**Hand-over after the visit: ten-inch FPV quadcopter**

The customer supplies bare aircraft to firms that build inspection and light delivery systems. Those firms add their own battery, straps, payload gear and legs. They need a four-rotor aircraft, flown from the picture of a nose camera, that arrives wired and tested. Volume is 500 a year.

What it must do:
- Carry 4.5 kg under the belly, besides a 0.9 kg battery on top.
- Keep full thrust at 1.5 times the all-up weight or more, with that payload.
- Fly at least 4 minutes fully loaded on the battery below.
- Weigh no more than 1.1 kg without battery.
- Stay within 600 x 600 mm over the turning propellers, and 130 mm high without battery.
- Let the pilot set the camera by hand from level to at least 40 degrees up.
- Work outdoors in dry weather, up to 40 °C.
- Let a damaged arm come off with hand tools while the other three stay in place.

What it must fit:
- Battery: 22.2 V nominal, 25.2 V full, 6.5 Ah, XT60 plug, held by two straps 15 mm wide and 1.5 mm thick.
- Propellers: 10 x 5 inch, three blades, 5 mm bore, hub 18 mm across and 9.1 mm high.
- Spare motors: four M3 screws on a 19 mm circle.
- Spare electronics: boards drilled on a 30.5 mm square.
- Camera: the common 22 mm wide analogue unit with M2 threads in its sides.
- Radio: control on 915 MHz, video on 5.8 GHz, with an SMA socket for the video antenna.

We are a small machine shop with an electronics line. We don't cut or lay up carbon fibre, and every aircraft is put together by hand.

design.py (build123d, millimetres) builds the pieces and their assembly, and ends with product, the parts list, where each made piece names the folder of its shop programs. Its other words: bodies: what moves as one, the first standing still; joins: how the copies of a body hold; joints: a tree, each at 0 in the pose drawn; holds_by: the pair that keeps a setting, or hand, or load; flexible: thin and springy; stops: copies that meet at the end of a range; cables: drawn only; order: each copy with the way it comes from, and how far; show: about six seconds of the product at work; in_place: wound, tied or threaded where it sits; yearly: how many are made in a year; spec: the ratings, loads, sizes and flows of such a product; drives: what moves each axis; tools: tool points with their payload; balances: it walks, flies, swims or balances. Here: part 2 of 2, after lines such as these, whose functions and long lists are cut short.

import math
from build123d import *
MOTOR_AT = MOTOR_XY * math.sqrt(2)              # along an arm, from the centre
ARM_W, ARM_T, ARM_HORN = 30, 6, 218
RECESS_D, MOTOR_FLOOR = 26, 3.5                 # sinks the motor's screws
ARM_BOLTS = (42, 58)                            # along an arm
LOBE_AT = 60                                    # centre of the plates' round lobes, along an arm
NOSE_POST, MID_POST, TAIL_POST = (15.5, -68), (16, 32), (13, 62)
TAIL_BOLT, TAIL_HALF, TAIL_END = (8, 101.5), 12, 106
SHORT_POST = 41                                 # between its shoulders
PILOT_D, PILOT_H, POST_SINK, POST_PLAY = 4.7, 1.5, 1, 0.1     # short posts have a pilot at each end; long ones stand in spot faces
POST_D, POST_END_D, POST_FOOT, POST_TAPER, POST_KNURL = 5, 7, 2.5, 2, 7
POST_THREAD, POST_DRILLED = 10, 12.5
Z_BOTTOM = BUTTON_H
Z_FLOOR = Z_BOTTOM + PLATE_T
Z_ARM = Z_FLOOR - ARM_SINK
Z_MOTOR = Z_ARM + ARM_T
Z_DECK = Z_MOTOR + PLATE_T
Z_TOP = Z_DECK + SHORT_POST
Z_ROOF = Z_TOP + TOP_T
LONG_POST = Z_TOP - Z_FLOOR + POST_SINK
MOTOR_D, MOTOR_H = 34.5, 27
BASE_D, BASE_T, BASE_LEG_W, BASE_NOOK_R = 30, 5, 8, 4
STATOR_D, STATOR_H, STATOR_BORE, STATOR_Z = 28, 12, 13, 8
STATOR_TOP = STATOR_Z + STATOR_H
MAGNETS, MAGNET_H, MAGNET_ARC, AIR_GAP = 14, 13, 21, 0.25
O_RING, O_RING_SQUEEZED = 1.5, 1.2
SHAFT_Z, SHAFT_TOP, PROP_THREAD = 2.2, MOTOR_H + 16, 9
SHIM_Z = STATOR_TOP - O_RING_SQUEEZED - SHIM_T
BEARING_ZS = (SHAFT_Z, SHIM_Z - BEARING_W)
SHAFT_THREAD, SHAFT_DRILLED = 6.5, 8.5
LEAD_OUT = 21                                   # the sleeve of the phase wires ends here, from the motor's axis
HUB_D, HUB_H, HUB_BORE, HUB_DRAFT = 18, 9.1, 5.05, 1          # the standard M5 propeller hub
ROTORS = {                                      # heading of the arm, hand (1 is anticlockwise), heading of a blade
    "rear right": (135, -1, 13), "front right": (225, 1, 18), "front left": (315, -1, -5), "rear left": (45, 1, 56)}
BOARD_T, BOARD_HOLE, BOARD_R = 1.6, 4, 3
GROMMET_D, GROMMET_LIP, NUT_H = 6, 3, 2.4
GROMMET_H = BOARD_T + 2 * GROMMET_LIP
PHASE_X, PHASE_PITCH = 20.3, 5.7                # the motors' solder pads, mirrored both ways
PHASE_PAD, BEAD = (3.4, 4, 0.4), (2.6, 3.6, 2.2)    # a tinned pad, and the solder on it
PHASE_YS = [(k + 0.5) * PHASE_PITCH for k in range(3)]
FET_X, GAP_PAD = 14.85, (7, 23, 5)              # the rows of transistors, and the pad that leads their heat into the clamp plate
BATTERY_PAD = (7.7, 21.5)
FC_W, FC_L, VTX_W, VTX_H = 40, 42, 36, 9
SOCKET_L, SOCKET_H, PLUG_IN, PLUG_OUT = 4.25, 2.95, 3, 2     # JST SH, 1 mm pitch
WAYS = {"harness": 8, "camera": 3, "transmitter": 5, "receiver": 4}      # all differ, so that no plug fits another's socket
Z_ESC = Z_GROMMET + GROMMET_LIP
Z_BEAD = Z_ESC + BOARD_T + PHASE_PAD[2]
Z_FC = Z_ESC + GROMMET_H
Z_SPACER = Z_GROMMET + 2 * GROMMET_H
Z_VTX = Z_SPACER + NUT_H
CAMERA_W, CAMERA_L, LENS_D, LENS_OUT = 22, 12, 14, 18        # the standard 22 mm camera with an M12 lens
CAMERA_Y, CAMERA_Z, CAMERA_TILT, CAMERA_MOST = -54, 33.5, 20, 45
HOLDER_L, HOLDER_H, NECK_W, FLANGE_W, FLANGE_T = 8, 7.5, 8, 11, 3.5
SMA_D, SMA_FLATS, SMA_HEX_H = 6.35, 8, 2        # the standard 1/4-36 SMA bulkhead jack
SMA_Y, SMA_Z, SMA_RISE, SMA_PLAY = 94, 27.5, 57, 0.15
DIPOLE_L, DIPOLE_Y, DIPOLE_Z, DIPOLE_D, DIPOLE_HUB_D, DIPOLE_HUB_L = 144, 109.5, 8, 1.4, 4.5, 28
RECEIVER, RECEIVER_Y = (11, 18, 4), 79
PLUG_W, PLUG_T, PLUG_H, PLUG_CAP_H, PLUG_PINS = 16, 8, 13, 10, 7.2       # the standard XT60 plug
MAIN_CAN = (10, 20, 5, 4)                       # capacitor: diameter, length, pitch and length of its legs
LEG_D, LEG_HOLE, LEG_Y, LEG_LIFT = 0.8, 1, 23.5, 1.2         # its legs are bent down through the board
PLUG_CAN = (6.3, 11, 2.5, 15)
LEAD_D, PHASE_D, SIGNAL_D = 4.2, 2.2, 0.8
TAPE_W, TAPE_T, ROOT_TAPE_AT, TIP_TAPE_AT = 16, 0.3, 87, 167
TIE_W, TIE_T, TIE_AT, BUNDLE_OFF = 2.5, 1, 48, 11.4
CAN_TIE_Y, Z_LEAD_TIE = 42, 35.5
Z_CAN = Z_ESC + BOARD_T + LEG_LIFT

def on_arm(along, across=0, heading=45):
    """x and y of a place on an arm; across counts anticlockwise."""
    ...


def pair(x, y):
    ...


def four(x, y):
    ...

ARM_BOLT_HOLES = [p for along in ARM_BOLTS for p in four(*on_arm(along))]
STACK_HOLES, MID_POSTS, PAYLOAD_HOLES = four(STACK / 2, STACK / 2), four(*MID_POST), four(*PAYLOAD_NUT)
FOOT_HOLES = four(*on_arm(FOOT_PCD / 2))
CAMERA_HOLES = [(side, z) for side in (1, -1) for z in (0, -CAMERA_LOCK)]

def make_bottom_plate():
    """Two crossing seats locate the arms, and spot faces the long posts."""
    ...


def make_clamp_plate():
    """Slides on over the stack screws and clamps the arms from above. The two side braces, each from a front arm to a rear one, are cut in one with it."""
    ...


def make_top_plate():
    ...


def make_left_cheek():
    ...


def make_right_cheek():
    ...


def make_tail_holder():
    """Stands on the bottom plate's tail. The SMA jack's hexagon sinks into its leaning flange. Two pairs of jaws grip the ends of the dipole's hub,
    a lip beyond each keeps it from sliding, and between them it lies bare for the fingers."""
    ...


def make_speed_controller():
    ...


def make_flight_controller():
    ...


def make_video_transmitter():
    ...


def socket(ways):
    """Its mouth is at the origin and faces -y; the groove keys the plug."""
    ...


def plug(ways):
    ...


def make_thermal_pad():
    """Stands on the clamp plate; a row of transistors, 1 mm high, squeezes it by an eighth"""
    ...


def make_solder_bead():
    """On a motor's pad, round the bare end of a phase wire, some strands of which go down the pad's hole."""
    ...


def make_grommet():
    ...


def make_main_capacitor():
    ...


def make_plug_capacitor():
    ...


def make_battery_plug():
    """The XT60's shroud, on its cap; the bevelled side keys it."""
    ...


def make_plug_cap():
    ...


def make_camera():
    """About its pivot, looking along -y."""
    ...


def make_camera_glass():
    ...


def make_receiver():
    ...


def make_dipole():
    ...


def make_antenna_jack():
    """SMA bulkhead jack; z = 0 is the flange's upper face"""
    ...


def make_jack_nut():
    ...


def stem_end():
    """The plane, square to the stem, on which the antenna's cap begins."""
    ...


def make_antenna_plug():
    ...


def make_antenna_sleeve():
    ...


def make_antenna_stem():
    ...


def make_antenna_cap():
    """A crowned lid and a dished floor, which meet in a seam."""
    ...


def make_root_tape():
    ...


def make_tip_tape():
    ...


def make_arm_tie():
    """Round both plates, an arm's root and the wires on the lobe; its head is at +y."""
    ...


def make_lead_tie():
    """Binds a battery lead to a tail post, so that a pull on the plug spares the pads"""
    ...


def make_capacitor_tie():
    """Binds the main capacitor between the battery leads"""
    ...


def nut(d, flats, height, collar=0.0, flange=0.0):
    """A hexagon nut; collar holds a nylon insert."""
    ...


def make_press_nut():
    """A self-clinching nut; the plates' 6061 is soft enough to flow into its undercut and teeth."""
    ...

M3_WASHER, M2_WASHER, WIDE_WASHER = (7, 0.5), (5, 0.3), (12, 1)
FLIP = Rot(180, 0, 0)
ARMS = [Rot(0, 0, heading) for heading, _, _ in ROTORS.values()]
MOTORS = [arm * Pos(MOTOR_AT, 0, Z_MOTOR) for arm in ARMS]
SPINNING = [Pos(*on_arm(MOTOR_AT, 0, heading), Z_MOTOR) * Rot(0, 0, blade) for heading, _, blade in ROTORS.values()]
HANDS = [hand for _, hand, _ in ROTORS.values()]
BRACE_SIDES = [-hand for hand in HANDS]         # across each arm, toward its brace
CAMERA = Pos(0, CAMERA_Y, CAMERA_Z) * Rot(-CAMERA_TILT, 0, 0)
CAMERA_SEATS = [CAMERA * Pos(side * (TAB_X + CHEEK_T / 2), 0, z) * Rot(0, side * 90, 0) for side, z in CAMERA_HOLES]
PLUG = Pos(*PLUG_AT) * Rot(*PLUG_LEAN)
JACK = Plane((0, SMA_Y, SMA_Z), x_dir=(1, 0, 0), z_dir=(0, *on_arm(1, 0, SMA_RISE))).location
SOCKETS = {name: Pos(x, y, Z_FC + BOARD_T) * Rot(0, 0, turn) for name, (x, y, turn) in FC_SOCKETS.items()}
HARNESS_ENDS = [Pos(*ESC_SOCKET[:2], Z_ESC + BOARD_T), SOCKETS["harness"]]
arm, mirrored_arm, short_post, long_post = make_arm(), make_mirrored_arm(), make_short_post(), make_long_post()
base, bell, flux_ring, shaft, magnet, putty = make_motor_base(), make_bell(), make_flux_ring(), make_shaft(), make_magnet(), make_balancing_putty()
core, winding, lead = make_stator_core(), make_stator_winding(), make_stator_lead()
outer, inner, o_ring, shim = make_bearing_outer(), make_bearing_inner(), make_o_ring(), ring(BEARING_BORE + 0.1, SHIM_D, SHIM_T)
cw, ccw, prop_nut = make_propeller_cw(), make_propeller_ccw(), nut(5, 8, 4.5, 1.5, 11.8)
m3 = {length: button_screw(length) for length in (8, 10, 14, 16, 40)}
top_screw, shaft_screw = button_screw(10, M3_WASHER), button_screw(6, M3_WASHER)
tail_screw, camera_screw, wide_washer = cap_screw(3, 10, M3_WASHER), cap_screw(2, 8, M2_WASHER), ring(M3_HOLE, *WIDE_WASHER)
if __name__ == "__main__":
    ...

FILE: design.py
    plain_nut, lock_nut, flange_nut, press_nut = nut(3, 5.5, NUT_H), nut(3, 5.5, NUT_H, 1.6), nut(3, 5.5, 3.2, 1.3, 7.5), make_press_nut()
    grommet, root_tape, tip_tape, tie, lead_tie = make_grommet(), make_root_tape(), make_tip_tape(), make_arm_tie(), make_lead_tie()
    sockets, plugs = ({name: make(ways) for name, ways in WAYS.items()} for make in (socket, plug))
    thermal_pad, bead = make_thermal_pad(), make_solder_bead()
    assembly = Compound(children=[
        Pos(0, 0, Z_BOTTOM) * make_bottom_plate(),  # Bottom plate-1
        *[place * Pos(0, 0, Z_ARM) * arm for place, side in zip(ARMS, BRACE_SIDES) if side < 0],  # Arm
        *[place * Pos(0, 0, Z_ARM) * mirrored_arm for place, side in zip(ARMS, BRACE_SIDES) if side > 0],  # Mirrored arm
        Pos(0, 0, Z_MOTOR) * make_clamp_plate(),  # Clamp plate-1
        Pos(0, 0, Z_TOP) * make_top_plate(),  # Top plate-1
        *[Pos(*p, Z_DECK) * press_nut for p in ARM_BOLT_HOLES],  # Press nut
        *[Pos(*p, Z_FLOOR) * press_nut for p in PAYLOAD_HOLES],  # Press nut
        *[Pos(*p, Z_BOTTOM) * FLIP * m3[14] for p in ARM_BOLT_HOLES],  # Arm bolt
        *[Pos(*p, Z_DECK - PILOT_H) * short_post for p in MID_POSTS],  # Short post
        *[Pos(*p, Z_FLOOR - POST_SINK) * long_post for p in pair(*NOSE_POST)],  # Long post
        *[Pos(*p, Z_TOP) * FLIP * long_post for p in pair(*TAIL_POST)],  # Long post
        *[Pos(*p, Z_BOTTOM) * FLIP * m3[16] for p in MID_POSTS + pair(*TAIL_BOLT)],  # Through screw
        *[Pos(*p, Z_BOTTOM) * FLIP * m3[10] for p in pair(*NOSE_POST) + pair(*TAIL_POST)],  # Post screw
        *[Pos(*p, Z_ROOF + WIDE_WASHER[1]) * m3[10] for p in pair(*NOSE_POST)],  # Post screw
        *[Pos(*p, Z_ROOF) * top_screw for p in MID_POSTS],  # Top screw
        *[Pos(*p, Z_ROOF) * tail_screw for p in pair(*TAIL_POST)],  # Tail screw
        *[Pos(*p, Z_ROOF) * wide_washer for p in pair(*NOSE_POST)],  # Wide washer
        *[place * base for place in MOTORS],  # Motor base
        *[place * Pos(*p, -MOTOR_FLOOR) * FLIP * m3[8] for place in MOTORS for p in FOOT_HOLES],  # Motor screw
        *[place * core for place in MOTORS],  # Stator core
        *[place * winding for place in MOTORS],  # Stator winding
        *[place * lead for place in MOTORS],  # Stator lead
        *[place * Pos(0, 0, z) * outer for place in MOTORS for z in BEARING_ZS],  # Bearing outer ring
        *[place * Pos(0, 0, z) * inner for place in MOTORS for z in BEARING_ZS],  # Bearing inner ring
        *[place * shaft for place in SPINNING],  # Shaft
        *[place * bell for place in SPINNING],  # Bell
        *[place * flux_ring for place in SPINNING],  # Flux ring
        *[place * Rot(0, 0, k * 360 / MAGNETS) * magnet for place in SPINNING for k in range(0, MAGNETS, 2)],  # Magnet
        *[place * Rot(0, 0, k * 360 / MAGNETS) * magnet for place in SPINNING for k in range(1, MAGNETS, 2)],  # Reversed magnet
        *[place * putty for place in SPINNING],  # Balancing putty
        *[place * Pos(0, 0, STATOR_TOP - O_RING_SQUEEZED / 2) * o_ring for place in SPINNING],  # O-ring
        *[place * Pos(0, 0, SHIM_Z) * shim for place in SPINNING],  # Shim
        *[place * Pos(0, 0, SHAFT_Z) * FLIP * shaft_screw for place in SPINNING],  # Shaft screw
        *[place * Pos(0, 0, MOTOR_H) * cw for place, hand in zip(SPINNING, HANDS) if hand < 0],  # Propeller CW
        *[place * Pos(0, 0, MOTOR_H) * ccw for place, hand in zip(SPINNING, HANDS) if hand > 0],  # Propeller CCW
        *[place * Pos(0, 0, MOTOR_H + HUB_H) * prop_nut for place in SPINNING],  # Propeller nut
        *[Pos(*p, Z_BOTTOM) * FLIP * m3[40] for p in STACK_HOLES],  # Stack screw
        *[Pos(*p, z) * plain_nut for z in (Z_DECK, Z_SPACER) for p in STACK_HOLES],  # Stack nut
        *[Pos(*p, Z_VTX + BOARD_T) * lock_nut for p in STACK_HOLES],  # Lock nut
        *[Pos(*p, Z_FLOOR + HOLDER_H) * flange_nut for p in pair(*TAIL_BOLT)],  # Flange nut
        *[Pos(*p, z - GROMMET_LIP) * grommet for z in (Z_ESC, Z_FC) for p in STACK_HOLES],  # Grommet
        *[Pos(*p, Z_DECK) * thermal_pad for p in pair(FET_X, 0)],  # Thermal pad
        Pos(0, 0, Z_ESC) * make_speed_controller(),  # Speed controller-1
        *[Pos(*p, Z_BEAD) * bead for y in PHASE_YS for p in four(PHASE_X, y)],  # Solder bead
        Pos(0, 0, Z_FC) * make_flight_controller(),  # Flight controller-1
        Pos(0, 0, Z_VTX) * make_video_transmitter(),  # Video transmitter-1
        *[place * sockets["harness"] for place in HARNESS_ENDS],  # Harness socket
        *[place * plugs["harness"] for place in HARNESS_ENDS],  # Harness plug
        SOCKETS["camera"] * sockets["camera"],  # Camera socket-1
        SOCKETS["camera"] * plugs["camera"],  # Camera plug-1
        SOCKETS["transmitter"] * sockets["transmitter"],  # Transmitter socket-1
        SOCKETS["transmitter"] * plugs["transmitter"],  # Transmitter plug-1
        SOCKETS["receiver"] * sockets["receiver"],  # Signal socket-1
        SOCKETS["receiver"] * plugs["receiver"],  # Signal plug-1
        Pos(0, LEG_Y + MAIN_CAN[3], Z_CAN) * Rot(-90, 0, 0) * make_main_capacitor(),  # Main capacitor-1
        PLUG * make_battery_plug(),  # Battery plug-1
        PLUG * make_plug_cap(),  # Plug cap-1
        PLUG * Pos(0, 0, 5 - PLUG_CAN[3]) * FLIP * make_plug_capacitor(),  # Plug capacitor-1
        Pos(0, 0, Z_FLOOR) * make_left_cheek(),  # Left cheek-1
        Pos(0, 0, Z_FLOOR) * make_right_cheek(),  # Right cheek-1
        CAMERA * make_camera(),  # Camera-1
        CAMERA * make_camera_glass(),  # Camera glass-1
        *[place * camera_screw for place in CAMERA_SEATS],  # Camera screw
        Pos(0, 0, Z_FLOOR) * make_tail_holder(),  # Tail holder-1
        Pos(0, RECEIVER_Y, Z_FLOOR) * make_receiver(),  # Receiver-1
        Pos(0, DIPOLE_Y, DIPOLE_Z) * make_dipole(),  # Dipole-1
        JACK * make_antenna_jack(),  # Antenna jack-1
        JACK * make_jack_nut(),  # Jack nut-1
        JACK * make_antenna_plug(),  # Antenna plug-1
        JACK * make_antenna_sleeve(),  # Antenna sleeve-1
        JACK * make_antenna_stem(),  # Antenna stem-1
        JACK * stem_end().location * make_antenna_cap(),  # Antenna cap-1
        *[place * Pos(ROOT_TAPE_AT, 0, Z_ARM) * root_tape for place in ARMS],  # Root tape
        *[place * Pos(TIP_TAPE_AT, 0, Z_ARM) * tip_tape for place in ARMS],  # Tip tape
        *[place * Pos(TIE_AT, 0, Z_BOTTOM) * Rot(0, 0, 90 - 90 * side) * tie for place, side in zip(ARMS, BRACE_SIDES)],  # Arm tie
        *[Pos(*p, Z_LEAD_TIE) * lead_tie for p in pair(TAIL_POST[0] - LEAD_D / 2, TAIL_POST[1])],  # Lead tie
        Pos(0, CAN_TIE_Y, Z_CAN) * Rot(-90, 0, 0) * make_capacitor_tie(),  # Capacitor tie-1
    ])


# ---- Wiring ------------------------------------------------------------------------------------
def cable(d, finish, *stations):
    """stations: (point, direction) on the frame, or (point, direction, body)."""
    return {"d": d, "finish": finish, "through": [[body[0] if body else "frame", list(Vector(at)), list(Vector(way).normalized())] for at, way, *body in stations]}


def way_of(place, direction):
    return (place * Pos(*direction)).position - place.position


def phase_wire(heading, side, k):
    """From the stator's sleeve along the arm, up on to the lobe, under the tie and to its pad."""
    off, low, high = (k - 1) * PHASE_D * side, Z_MOTOR + PHASE_D / 2, Z_DECK + PHASE_D / 2
    x, y = (math.copysign(1, v) for v in on_arm(1, 0, heading))
    run = [(MOTOR_AT - LEAD_OUT, off, low + 0.2, 0), (TIP_TAPE_AT - TAPE_W / 2, off, low, 0), (127, off + 2.5 * side, low, 0),
           (ROOT_TAPE_AT + TAPE_W / 2, off, low, 0), (ROOT_TAPE_AT + 3, off, low, 0), (LOBE_AT + ARM_W / 2, off + 0.8 * side, high, 0.35 * side),
           (66, off + 5.8 * side, high, 0.6 * side), (ARM_BOLTS[1], off + (BUNDLE_OFF - 1.4) * side, high, 0.3 * side), (TIE_AT - 1, off + BUNDLE_OFF * side, high, 0)]
    stations = [((*on_arm(along, across, heading), z), (*on_arm(-1, veer, heading), 0)) for along, across, z, veer in run]
    return cable(PHASE_D, "black rubber", *stations, ((x * (PHASE_X + BEAD[0] / 2), y * PHASE_YS[2 - k], Z_BEAD + PHASE_D / 2), (-x, 0, 0)))


def battery_lead(side):
    """In a black sleeve: from its pad past the main capacitor, up beside a tail post, through the tail notch, round the plug's capacitor."""
    y, pad_z, rising = TAIL_POST[1], Z_ESC + BOARD_T + LEAD_D / 2, way_of(PLUG, (0, 0, 1))
    return cable(LEAD_D, "black rubber", ((side * BATTERY_PAD[0], BATTERY_PAD[1], pad_z), (0, 1, 0)),
                 *[((side * (MAIN_CAN[0] + LEAD_D) / 2, CAN_TIE_Y + along, Z_CAN), (0, 1, 0)) for along in (-2, 5)],
                 ((side * (TAIL_POST[0] - (POST_D + LEAD_D) / 2), y, Z_LEAD_TIE), (-0.1 * side, 0, 1)), ((side * 3.2, y, Z_TOP), (0, 0, 1)),
                 *[((PLUG * Pos(side * (PLUG_CAN[0] + LEAD_D) / 2, 0, z)).position, rising) for z in (-19, -10)],
                 ((PLUG * Pos(side * (PLUG_PINS / 2 + 0.7), 0, 0)).position, rising))


def from_plug(place, name, k):
    """Where wire k leaves a plug, and its direction."""
    return (place * Pos(k - (WAYS[name] - 1) / 2, -PLUG_OUT, SOCKET_H / 2)).position, way_of(place, (0, -1, 0))


def signal_wires():
    colours = [f"{colour} plastic" for colour in ("black", "red", "yellow", "white", "green", "blue", "orange", "grey")]
    wires = []
    for k, finish in enumerate(colours[:WAYS["harness"]]):
        (low, out), (high, _) = (from_plug(place, "harness", k) for place in HARNESS_ENDS)
        wires.append(cable(SIGNAL_D, finish, (low, out), (low + out * (GROMMET_H / 2) + Vector(0, 0, GROMMET_H / 2), (0, 0, 1)), (high, -out)))
    for k, finish in enumerate(colours[:WAYS["transmitter"]]):
        at, out = from_plug(SOCKETS["transmitter"], "transmitter", k)
        end = Vector(at.X, VTX_W / 2 + 3, Z_VTX + BOARD_T + SOCKET_H / 2)
        wires.append(cable(SIGNAL_D, finish, (at, out), ((at.X, at.Y + 3.7, (at.Z + end.Z) / 2), (0, 0, 1)), (end, -out)))
    for k, finish in enumerate(colours[:WAYS["receiver"]]):
        at, out = from_plug(SOCKETS["receiver"], "receiver", k)
        wires.append(cable(SIGNAL_D, finish, (at, out), ((1.5 - k, 44, 27.5), (0, 1, -0.2)), ((1.5 - k, 57, 15), (0, 0.5, -1)),
                           ((1.5 - k, RECEIVER_Y - RECEIVER[1] / 2, Z_FLOOR + RECEIVER[2] / 2), (0, 1, 0))))
    for k, finish in enumerate(colours[:WAYS["camera"]]):
        at, out = from_plug(SOCKETS["camera"], "camera", k)
        back = CAMERA * Pos(k - 1, CAMERA_L / 2, 0)
        wires.append(cable(SIGNAL_D, finish, (at, out), ((at.X - 5 + k * 0.9, -15, at.Z + 2), (0, -1, 0.1)), ((-12, -26 + k * 0.9, at.Z + 5), (1, -0.3, 0)),
                           ((k - 1, -36, at.Z + 2), (0.1, -1, 0)), (back.position, way_of(CAMERA, (0, -1, 0)), "camera")))
    jack = (JACK * Pos(0, 0, -FLANGE_T - 8)).position
    wires.append(cable(1.8, "black rubber", ((-5, VTX_W / 2 + 5, Z_VTX + 3.3), (0, 1, 0)), ((-1, 46, 33.5), (0.1, 1, -0.25)), ((0, 62, 23.5), (0, 1, -1)),
                       ((0, 78, 13), (0, 1, -0.1)), (jack, way_of(JACK, (0, 0, 1)))))
    wires.append(cable(1.2, "grey rubber", ((0, RECEIVER_Y + RECEIVER[1] / 2, Z_FLOOR + 2.8), (0, 1, 0)), ((0, TAIL_BOLT[1] - HOLDER_L / 2, DIPOLE_Z), (0, 1, 0)),
                       ((0, DIPOLE_Y - DIPOLE_HUB_D / 2, DIPOLE_Z), (0, 1, 0))))
    return wires


# ---- Product -----------------------------------------------------------------------------------
def copies(name, first, last=None):
    return [f"{name}-{k}" for k in (range(1, first + 1) if last is None else range(first, last + 1))]


def of_motor(name, n, each=1):
    return copies(name, (n - 1) * each + 1, n * each)


def thread(male, d, pitch, start, end):
    return {"male": male, "d": d, "pitch": pitch, "from": list(start), "to": list(end)}


def post_threads(length):
    return [thread(False, 3, 0.5, (0, 0, 0), (0, 0, POST_THREAD)), thread(False, 3, 0.5, (0, 0, length), (0, 0, length - POST_THREAD))]


def captive_washer_screw(head, d, length, washer, grams, finish="zinc steel"):
    return {"bought": f"{head} screw M{d} x {length} with captive washer {washer[0]} x {washer[1]}", "material": "steel", "finish": finish, "grams": grams,
            "threads": [thread(True, d, {2: 0.4, 3: 0.5}[d], (0, 0, 0), (0, 0, washer[1] - length))]}


def connector(piece, name, grams):
    ways, look = WAYS[name], {"material": "PA6", "finish": "white plastic", "grams": grams}
    return {f"{piece} socket": {"bought": f"JST SM{ways:02d}B-SRSS-TB socket, {ways} ways", **look}, f"{piece} plug": {"bought": f"JST SHR-{ways:02d}V-S plug, {ways} ways", **look}}


def put(names, way, travel):
    return {"put": [names] if isinstance(names, str) else names, "from": list(way), "travel": travel}


ABOVE, BELOW, AFT, AHEAD = (0, 0, 1), (0, 0, -1), (0, 1, 0), (0, -1, 0)
OUT_OF_JACK = (0, *on_arm(1, 0, SMA_RISE))
NUMBERS = range(1, 5)
PROPELLERS = ["Propeller CW-1", "Propeller CCW-1", "Propeller CW-2", "Propeller CCW-2"]
ANTENNA = ["Antenna plug-1", "Antenna sleeve-1", "Antenna stem-1", "Antenna cap-1"]
ARM_COPIES = ["Mirrored arm-1", "Arm-1", "Mirrored arm-2", "Arm-2"]
SIGNALS = ("Camera", "Transmitter", "Signal")
HARD_PLATE, SOFT_PLATE = ({"material": f"aluminium {grade}-T6", "finish": "black anodised"} for grade in (7075, 6061))
MAGNET = {"material": "neodymium", "finish": "nickel", "grams": 0.71}
PROPELLER = {"material": "PA6-GF30", "finish": "#303033 plastic", "grams": 23.3}
TAPE = {"bought": "PVC insulating tape 16 mm, two turns", "material": "PVC", "finish": "#1c1c1e plastic", "grams": 0.4, "flexible": True}
STATOR = "wound stator 2812, 12 slots, for a brushless motor 1115 KV 22.2 V 50 A"
XT60 = "XT60 battery plug with cap, 60 A"
VIDEO_ANTENNA = "5.8 GHz mushroom antenna with SMA plug"
CAMERA_UNIT = "analogue FPV camera 22 mm with M2 brass inserts, 4:3, 5 V 0.6 W"


def magnets(n):
    return [of_motor(kind, n, MAGNETS // 2) for kind in ("Magnet", "Reversed magnet")]


def motor_joins(n):
    low, high = of_motor("Bearing outer ring", n, 2)
    return [[low, f"Motor base-{n}", "press"], [high, f"Motor base-{n}", "press"], [f"Stator core-{n}", f"Motor base-{n}", "glue"],
            [f"Shaft-{n}", f"Bell-{n}", "press"], [f"Flux ring-{n}", f"Bell-{n}", "press"],
            *[[name, f"Flux ring-{n}", "glue"] for name in [*sum(magnets(n), []), f"Balancing putty-{n}"]],
            *[[f"{end} tape-{n}", ARM_COPIES[n - 1], "glue"] for end in ("Root", "Tip")], [f"Arm tie-{n}", "Clamp plate-1", "tie"]]


def locked_threads():
    """Every screw that gets thread lock, with what it goes into."""
    short, long = copies("Short post", 4), copies("Long post", 4)
    return [*zip(copies("Arm bolt", 8), copies("Press nut", 8)), *zip(copies("Stack screw", 4), copies("Stack nut", 4)), *zip(copies("Through screw", 4), short),
            *zip(copies("Post screw", 6) + copies("Tail screw", 2), long + long), *zip(copies("Top screw", 4), short), *zip(copies("Shaft screw", 4), copies("Shaft", 4)),
            *[(name, f"Motor base-{n}") for n in NUMBERS for name in of_motor("Motor screw", n, 4)], *[(name, "Camera-1") for name in copies("Camera screw", 4)]]


def arm_steps(n):
    """Builds a motor and screws it to its arm, on the bench."""
    bearings = [[a, b] for a, b in zip(of_motor("Bearing outer ring", n, 2), of_motor("Bearing inner ring", n, 2))]
    return [{"group": f"rotor {n}", "steps": [
                {"put": [f"Bell-{n}"]}, put(f"Shaft-{n}", BELOW, 26), put(f"Flux ring-{n}", BELOW, 22), *[put(kind, BELOW, 20) for kind in magnets(n)],
                # When the glue has cured, the rotor is balanced to G6.3, 0.2 g mm.
                put(f"Balancing putty-{n}", BELOW, 5), put(f"O-ring-{n}", BELOW, 20), put(f"Shim-{n}", BELOW, 20)]},
            {"group": f"motor {n}", "steps": [
                {"put": [f"Motor base-{n}"]}, put(bearings[0], BELOW, 10), put(bearings[1], ABOVE, 8),
                put([f"Stator core-{n}", f"Stator winding-{n}", f"Stator lead-{n}"], ABOVE, 22), put(f"@rotor {n}", ABOVE, 24), put(f"Shaft screw-{n}", BELOW, 10)]},
            {"group": f"arm {n}", "steps": [{"put": [ARM_COPIES[n - 1]]}, put(f"@motor {n}", ABOVE, 20), put(of_motor("Motor screw", n, 4), BELOW, 14)]},
            put(f"@arm {n}", ABOVE, 42)]


product = {
    "name": "10-inch FPV quadcopter",
    "yearly": 500,
    "pieces": {
        "Bottom plate": {"folder": "bottom_plate", **SOFT_PLATE},
        "Arm": {"folder": "arm", **HARD_PLATE},
        "Mirrored arm": {"folder": "mirrored_arm", **HARD_PLATE},
        "Clamp plate": {"folder": "clamp_plate", **SOFT_PLATE},
        "Top plate": {"folder": "top_plate", **HARD_PLATE},
        "Short post": {"folder": "short_post", "material": "aluminium 6061-T6", "finish": "aluminium", "threads": post_threads(SHORT_POST + 2 * PILOT_H)},
        "Long post": {"folder": "long_post", "material": "aluminium 6061-T6", "finish": "aluminium", "threads": post_threads(LONG_POST)},
        "Left cheek": {"folder": "left_cheek", "material": "PA12", "finish": "black plastic"},
        "Right cheek": {"folder": "right_cheek", "material": "PA12", "finish": "black plastic"},
        "Tail holder": {"folder": "tail_holder", "material": "PA12", "finish": "black plastic"},
        "Motor base": {"folder": "motor_base", "material": "aluminium 7075-T6", "finish": "black anodised",
                       "threads": [thread(False, 3, 0.5, (*p, 0), (*p, BASE_T)) for p in FOOT_HOLES]},
        "Bell": {"folder": "bell", "material": "aluminium 7075-T6", "finish": "aluminium"},
        "Flux ring": {"folder": "flux_ring", "material": "structural steel S355", "finish": "black paint"},
        "Shaft": {"folder": "shaft", "material": "alloy steel 42CrMo4", "finish": "nickel",
                  "threads": [thread(True, 5, 0.8, (0, 0, SHAFT_TOP), (0, 0, SHAFT_TOP - PROP_THREAD)), thread(False, 3, 0.5, (0, 0, SHAFT_Z), (0, 0, SHAFT_Z + SHAFT_THREAD))]},
        "Speed controller": {"folder": "speed_controller", "material": "FR4", "finish": "black plastic"},
        "Flight controller": {"folder": "flight_controller", "material": "FR4", "finish": "black plastic"},
        "Stator core": {"bought": STATOR, "material": "electrical steel M270-35A", "finish": "#2f4a3c paint", "grams": 19},
        "Stator winding": {"bought": STATOR, "material": "copper", "finish": "copper", "grams": 17},
        "Stator lead": {"bought": STATOR, "material": "PVC", "finish": "black plastic", "grams": 2},
        "Magnet": {"bought": "arc magnet N52H 13 x 5.5 x 1.3, north pole inside, nickel plated", **MAGNET},
        "Reversed magnet": {"bought": "arc magnet N52H 13 x 5.5 x 1.3, south pole inside, nickel plated", **MAGNET},
        "Balancing putty": {"bought": "two-part epoxy balancing putty", "material": "resin", "finish": "blue plastic", "grams": 0.01},
        "Bearing outer ring": {"bought": "BEARING 685"},
        "Bearing inner ring": {"bought": "BEARING 685"},
        "O-ring": {"bought": "ORING 5x1.5"},
        "Shim": {"bought": "bearing shim 5 x 7 x 0.3", "material": "stainless steel 304", "finish": "steel", "grams": 0.04},
        "Shaft screw": captive_washer_screw("button head", 3, 6, M3_WASHER, 0.6, "blackened steel"),
        "Motor screw": {"bought": "ISO7380 M3x8"},
        # The propellers are a stock consumable, sold balanced in pairs.
        "Propeller CW": {"bought": "three-blade propeller 10 x 5 inch, M5 hub, clockwise", **PROPELLER},
        "Propeller CCW": {"bought": "three-blade propeller 10 x 5 inch, M5 hub, anticlockwise", **PROPELLER},
        # Right-handed on all four rotors: tightened to 2 N m it holds the propeller by friction, and its insert locks it.
        "Propeller nut": {"bought": "flanged nylon-insert nut M5, low", "material": "steel", "finish": "zinc steel", "grams": 2.2,
                          "threads": [thread(False, 5, 0.8, (0, 0, 0), (0, 0, 6))]},
        "Press nut": {"bought": "CLINCH M3"},
        "Arm bolt": {"bought": "ISO7380 M3x14", "finish": "zinc steel"},
        "Through screw": {"bought": "ISO7380 M3x16", "finish": "zinc steel"},
        "Post screw": {"bought": "ISO7380 M3x10", "finish": "zinc steel"},
        "Top screw": captive_washer_screw("button head", 3, 10, M3_WASHER, 0.85),
        "Tail screw": captive_washer_screw("socket cap", 3, 10, M3_WASHER, 1.1),
        "Wide washer": {"bought": "mudguard washer 3.2 x 12 x 1", "material": "steel", "finish": "zinc steel", "grams": 0.8},
        "Stack screw": {"bought": "button head screw M3 x 40, threaded up to the head", "material": "steel", "finish": "zinc steel", "grams": 1.9,
                        "threads": [thread(True, 3, 0.5, (0, 0, 0), (0, 0, -40))]},
        "Stack nut": {"bought": "ISO4032 M3"},
        "Lock nut": {"bought": "ISO10511 M3"},
        "Flange nut": {"bought": "flanged nylon-insert nut M3", "material": "steel", "finish": "zinc steel", "grams": 0.7, "threads": [thread(False, 3, 0.5, (0, 0, 0), (0, 0, 4.5))]},
        "Camera screw": captive_washer_screw("socket cap", 2, 8, M2_WASHER, 0.35, "blackened steel"),
        "Grommet": {"bought": "anti-vibration grommet M3, for a 4 mm hole", "material": "silicone", "finish": "yellow rubber", "grams": 0.15},
        "Thermal pad": {"bought": "insulating silicone gap pad 7 x 23 x 5, 6 W/mK, adhesive on one face", "material": "silicone", "finish": "dark grey rubber", "grams": 2.5},
        "Solder bead": {"bought": "lead-free solder Sn96.5Ag3Cu0.5", "material": "tin", "finish": "nickel", "grams": 0.12},
        **connector("Harness", "harness", 0.2), **connector("Camera", "camera", 0.1), **connector("Transmitter", "transmitter", 0.1), **connector("Signal", "receiver", 0.1),
        "Main capacitor": {"bought": "low-ESR electrolytic capacitor 1000 uF 35 V, 10 x 20", "material": "aluminium", "finish": "black plastic", "grams": 2.6},
        "Plug capacitor": {"bought": "low-ESR electrolytic capacitor 100 uF 35 V, 6.3 x 11, legs sleeved", "material": "aluminium", "finish": "black plastic", "grams": 0.5},
        "Battery plug": {"bought": XT60, "material": "PA6", "finish": "#f5c814 plastic", "grams": 3.5},
        "Plug cap": {"bought": XT60, "material": "PA6", "finish": "#58585c plastic", "grams": 0.8},
        "Video transmitter": {"bought": "5.8 GHz video transmitter with heat sink, 2 W output, 9 V 0.9 A", "material": "aluminium", "finish": "dark grey paint", "grams": 17},
        "Camera": {"bought": CAMERA_UNIT, "material": "ABS", "finish": "black plastic", "grams": 9,
                   "threads": [thread(False, 2, 0.4, (side * CAMERA_W / 2, 0, z), (side * (CAMERA_W / 2 - 4), 0, z)) for side, z in CAMERA_HOLES]},
        "Camera glass": {"bought": CAMERA_UNIT, "material": "glass", "finish": "#141c38 paint", "grams": 0.2},
        "Receiver": {"bought": "915 MHz radio receiver in a sleeve, with foam tape, 5 V 0.1 A", "material": "PVC", "finish": "black plastic", "grams": 1.5},
        "Dipole": {"bought": "915 MHz T dipole antenna", "material": "PVC", "finish": "#55554f plastic", "grams": 3},
        "Antenna jack": {"bought": "SMA bulkhead jack on an MMCX pigtail", "material": "brass", "finish": "brass", "grams": 3,
                         "threads": [thread(True, SMA_D, 0.706, (0, 0, 8), (0, 0, -FLANGE_T))]},
        "Jack nut": {"bought": "SMA nut 1/4-36", "material": "brass", "finish": "brass", "grams": 0.4, "threads": [thread(False, SMA_D, 0.706, (0, 0, 0), (0, 0, SMA_HEX_H))]},
        "Antenna plug": {"bought": VIDEO_ANTENNA, "material": "brass", "finish": "brass", "grams": 3, "threads": [thread(False, SMA_D, 0.706, (0, 0, 3), (0, 0, 8))]},
        "Antenna sleeve": {"bought": VIDEO_ANTENNA, "material": "PVC", "finish": "black plastic", "grams": 1},
        "Antenna stem": {"bought": VIDEO_ANTENNA, "material": "copper", "finish": "#d02838 plastic", "grams": 2},
        "Antenna cap": {"bought": VIDEO_ANTENNA, "material": "ABS", "finish": "black plastic", "grams": 6},
        "Root tape": TAPE,
        "Tip tape": TAPE,
        "Arm tie": {"bought": "cable tie 2.5 x 160, trimmed", "material": "PA6", "finish": "black plastic", "grams": 0.3, "flexible": True},
        "Lead tie": {"bought": "cable tie 2.5 x 100, trimmed short", "material": "PA6", "finish": "black plastic", "grams": 0.2, "flexible": True},
        "Capacitor tie": {"bought": "cable tie 2.5 x 100, trimmed", "material": "PA6", "finish": "black plastic", "grams": 0.2, "flexible": True},
    },

    "bodies": {
        "frame": ["Bottom plate-1"],
        **{f"{name} rotor": [*[f"{piece}-{n}" for piece in ("Bell", "Shaft", "Flux ring", "Balancing putty", "O-ring", "Shim", "Shaft screw", "Propeller nut")],
                             PROPELLERS[n - 1], *sum(magnets(n), []), *of_motor("Bearing inner ring", n, 2)] for n, name in zip(NUMBERS, ROTORS)},
        "camera": ["Camera-1", "Camera glass-1", *copies("Camera screw", 4)],
    },
    "joins": [
        *[join for n in NUMBERS for join in motor_joins(n)],
        *[[*threads, "glue"] for threads in locked_threads()],
        *[[name, "Clamp plate-1", "press"] for name in copies("Press nut", 8)],
        *[[name, "Bottom plate-1", "press"] for name in copies("Press nut", 9, 12)],
        ["Harness socket-1", "Speed controller-1", "solder"], ["Main capacitor-1", "Speed controller-1", "solder"],
        *[[name, "Speed controller-1", "solder"] for name in copies("Solder bead", 12)],
        *[[name, "Clamp plate-1", "glue"] for name in copies("Thermal pad", 2)],
        *[[name, "Flight controller-1", "solder"] for name in ["Harness socket-2", *[f"{kind} socket-1" for kind in SIGNALS]]],
        *[[f"{kind} plug-{k}", f"{kind} socket-{k}", "press"] for kind, k in (("Harness", 1), ("Harness", 2), *[(kind, 1) for kind in SIGNALS])],
        ["Plug capacitor-1", "Plug cap-1", "solder"],
        ["Receiver-1", "Bottom plate-1", "glue"],
        ["Dipole-1", "Tail holder-1", "snap"], ["Left cheek-1", "Long post-1", "press"], ["Right cheek-1", "Long post-2", "press"],
        ["Lead tie-1", "Long post-3", "tie"], ["Lead tie-2", "Long post-4", "tie"], ["Capacitor tie-1", "Main capacitor-1", "tie"],
    ],
    "joints": [
        *[{"name": f"{name} rotor", "type": "hinge", "on": "frame", "moves": f"{name} rotor", "at": [*on_arm(MOTOR_AT, 0, heading), Z_MOTOR + STATOR_Z], "axis": [0, 0, 1]}
          for name, (heading, _, _) in ROTORS.items()],
        # Set with the four screws slack; tightened, they clamp the cheeks on the camera.
        {"name": "camera tilt", "type": "hinge", "on": "frame", "moves": "camera", "at": [0, CAMERA_Y, CAMERA_Z], "axis": [-1, 0, 0],
         "range": [-CAMERA_TILT, CAMERA_MOST - CAMERA_TILT], "holds_by": ["Camera-1", "Left cheek-1"]},
    ],
    "stops": [{"joint": "camera tilt", "at": at, "between": ["Camera screw-2", "Left cheek-1"]} for at in (-CAMERA_TILT, CAMERA_MOST - CAMERA_TILT)],
    # Direct drives: 8.6 mN m an ampere, 35 A steady and 50 A at the peak. The speed is that of the bare motor, 1115 rpm a volt at 22.2 V.
    # With its propeller a rotor lifts 15.5 N at 9,900 rpm and 0.25 N m, which carries battery and payload, and 26 N at 12,700 rpm, where the current is limited.
    "drives": [{"joint": f"{name} rotor", "by": [f"Stator core-{n}", f"Flux ring-{n}"], "rated": 0.3, "peak": 0.43, "speed": 148500, "brake": False} for n, name in zip(NUMBERS, ROTORS)],
    "tools": [{"on": "Bottom plate-1", "at": [0, 0, Z_BOTTOM], "payload_kg": 4.5}],
    "balances": True,
    # Battery rail: a 6S pack on the XT60 plug, 22.2 V (25.2 V full), 60 A steady and 130 A for seconds, by two 12 AWG leads to the speed controller.
    # As is usual there is no fuse, whose blowing would drop the aircraft; pulling the plug isolates. A shunt, which reads to 260 A, tells the battery's current
    # to the flight controller and to each bridge's processor; these ramp their duty by the rotor's speed, and cut it back over 130 A or when the board is hot.
    # Motors: each on its own 50 A bridge of the speed controller, by three 18 AWG wires along its arm; no brake, no encoder.
    # The bridges lose 16 W in loaded hover (29 A each) and 22 W at 35 A; the air and the gap pads to the frame take that at about 2 K/W.
    # 10 V 0.3 A for the gate drivers and 3.3 V 0.06 A for their processors: regulators on the speed controller.
    # Harness, 8 ways: ground, battery 1 A, four throttle signals, current and telemetry, to the flight controller, whose disarm and failsafe stop the motors.
    # The flight controller also times full thrust and then eases it back, never below loaded hover; the plug's heating test sets the seconds.
    # 9 V 1 A from the flight controller: video transmitter (ground, supply, video, control), and by coaxial lead its antenna.
    # 5 V 1 A from the flight controller: camera (ground, supply, video) and receiver (ground, supply, two serial lines), and by coaxial lead the dipole.
    # 3.3 V 0.25 A on the flight controller: processor, gyroscope, barometer, overlay chip and log memory.
    "cables": [*[phase_wire(heading, side, k) for (heading, _, _), side in zip(ROTORS.values(), BRACE_SIDES) for k in range(3)],
               battery_lead(-1), battery_lead(1), *signal_wires()],
    "order": [
        # The bottom plate gets its press nuts; then the stack screws stand in it, as guide pins for the arms and the clamp plate.
        {"put": ["Bottom plate-1"]}, put(copies("Press nut", 9, 12), ABOVE, 5), put(copies("Stack screw", 4), BELOW, 44), *[step for n in NUMBERS for step in arm_steps(n)],
        {"group": "clamp", "steps": [{"put": ["Clamp plate-1"]}, put(copies("Press nut", 8), ABOVE, 5)]}, put("@clamp", ABOVE, 36),
        put(copies("Stack nut", 4), ABOVE, 32), put(copies("Arm bolt", 8), BELOW, 20), put(copies("Thermal pad", 2), ABOVE, 10),
        {"group": "speed controller", "steps": [{"put": ["Speed controller-1"]}, put("Harness socket-1", ABOVE, 5), put("Main capacitor-1", ABOVE, 8),
                                                put(copies("Grommet", 4), ABOVE, 8), put("Harness plug-1", AHEAD, 6)]},
        put("@speed controller", ABOVE, 30),
        # The phase wires and the battery plug's leads are soldered on now, while the pads lie open.
        put(copies("Solder bead", 12), ABOVE, 5),
        {"group": "battery plug", "steps": [{"put": ["Battery plug-1", "Plug cap-1"]}, put("Plug capacitor-1", way_of(PLUG, BELOW), 10)]}, put("@battery plug", ABOVE, 20),
        {"group": "flight controller", "steps": [{"put": ["Flight controller-1"]}, put(["Harness socket-2", *[f"{kind} socket-1" for kind in SIGNALS]], ABOVE, 5), put(copies("Grommet", 5, 8), ABOVE, 8)]},
        put("@flight controller", ABOVE, 22), put("Harness plug-2", AHEAD, 6), put("Camera plug-1", (-1, 0, 0), 6), put(["Transmitter plug-1", "Signal plug-1"], AFT, 6),
        put(copies("Stack nut", 5, 8), ABOVE, 14), put("Video transmitter-1", ABOVE, 12), put(copies("Lock nut", 4), ABOVE, 10),
        {"group": "camera", "steps": [{"put": ["Camera-1", "Camera glass-1"]}, *[
            put(names, (side, 0, 0), 12) for side, cheek_name, k in ((1, "Left cheek-1", 1), (-1, "Right cheek-1", 3))
            for names in (cheek_name, copies("Camera screw", k, k + 1))], put(copies("Long post", 2), ABOVE, 55)]},
        put("@camera", ABOVE, 55), put(copies("Short post", 4), ABOVE, 44), put(copies("Long post", 3, 4), ABOVE, 55),
        put(copies("Through screw", 6) + copies("Post screw", 4), BELOW, 20), put("Receiver-1", ABOVE, 10),
        {"group": "tail", "steps": [{"put": ["Tail holder-1"]}, put("Antenna jack-1", [-v for v in OUT_OF_JACK], 12), put("Jack nut-1", OUT_OF_JACK, 10), put("Dipole-1", AFT, 8)]},
        put("@tail", ABOVE, 20), put(copies("Flange nut", 2), ABOVE, 20),
        put(ANTENNA, OUT_OF_JACK, 10),
        {"put": copies("Root tape", 4) + copies("Tip tape", 4), "in_place": "wound"}, {"put": [*copies("Arm tie", 4), *copies("Lead tie", 2), "Capacitor tie-1"], "in_place": "tied"},
        put("Top plate-1", ABOVE, 10), put(copies("Wide washer", 2), ABOVE, 5),
        put([*copies("Post screw", 5, 6), *copies("Top screw", 4), *copies("Tail screw", 2)], ABOVE, 14),
        put(PROPELLERS, ABOVE, 20), put(copies("Propeller nut", 4), ABOVE, 10),
    ],
    "show": [{"move": {"camera tilt": CAMERA_MOST - CAMERA_TILT}, "seconds": 0.8}, {"move": {"camera tilt": 0}, "seconds": 0.7},
             {"move": {f"{name} rotor": hand * 360 for name, (_, hand, _) in ROTORS.items()}, "seconds": 1.5},
             {"move": {f"{name} rotor": hand * 2880 for name, (_, hand, _) in ROTORS.items()}, "seconds": 3, "steady": True}],
    "spec": {"grams": 850, "volts": 22.2, "mates": [["Speed controller-1", "holes 30.5"], ["Motor base-1", "PCD 19"]],
             # Full thrust and torque at a motor, of which all four are alike; at full thrust the payload's pull, or the battery's push when it is the only load.
             "loads": [{"on": "Motor base-1", "newtons": 26, "way": list(ABOVE)}, {"joint": "rear right rotor", "newton_metres": 0.43},
                       {"on": "Bottom plate-1", "newtons": 75, "way": list(BELOW), "at": [0, 10, Z_BOTTOM]}, {"on": "Top plate-1", "newtons": 52, "way": list(BELOW), "at": [0, -5, Z_ROOF]}]},
}
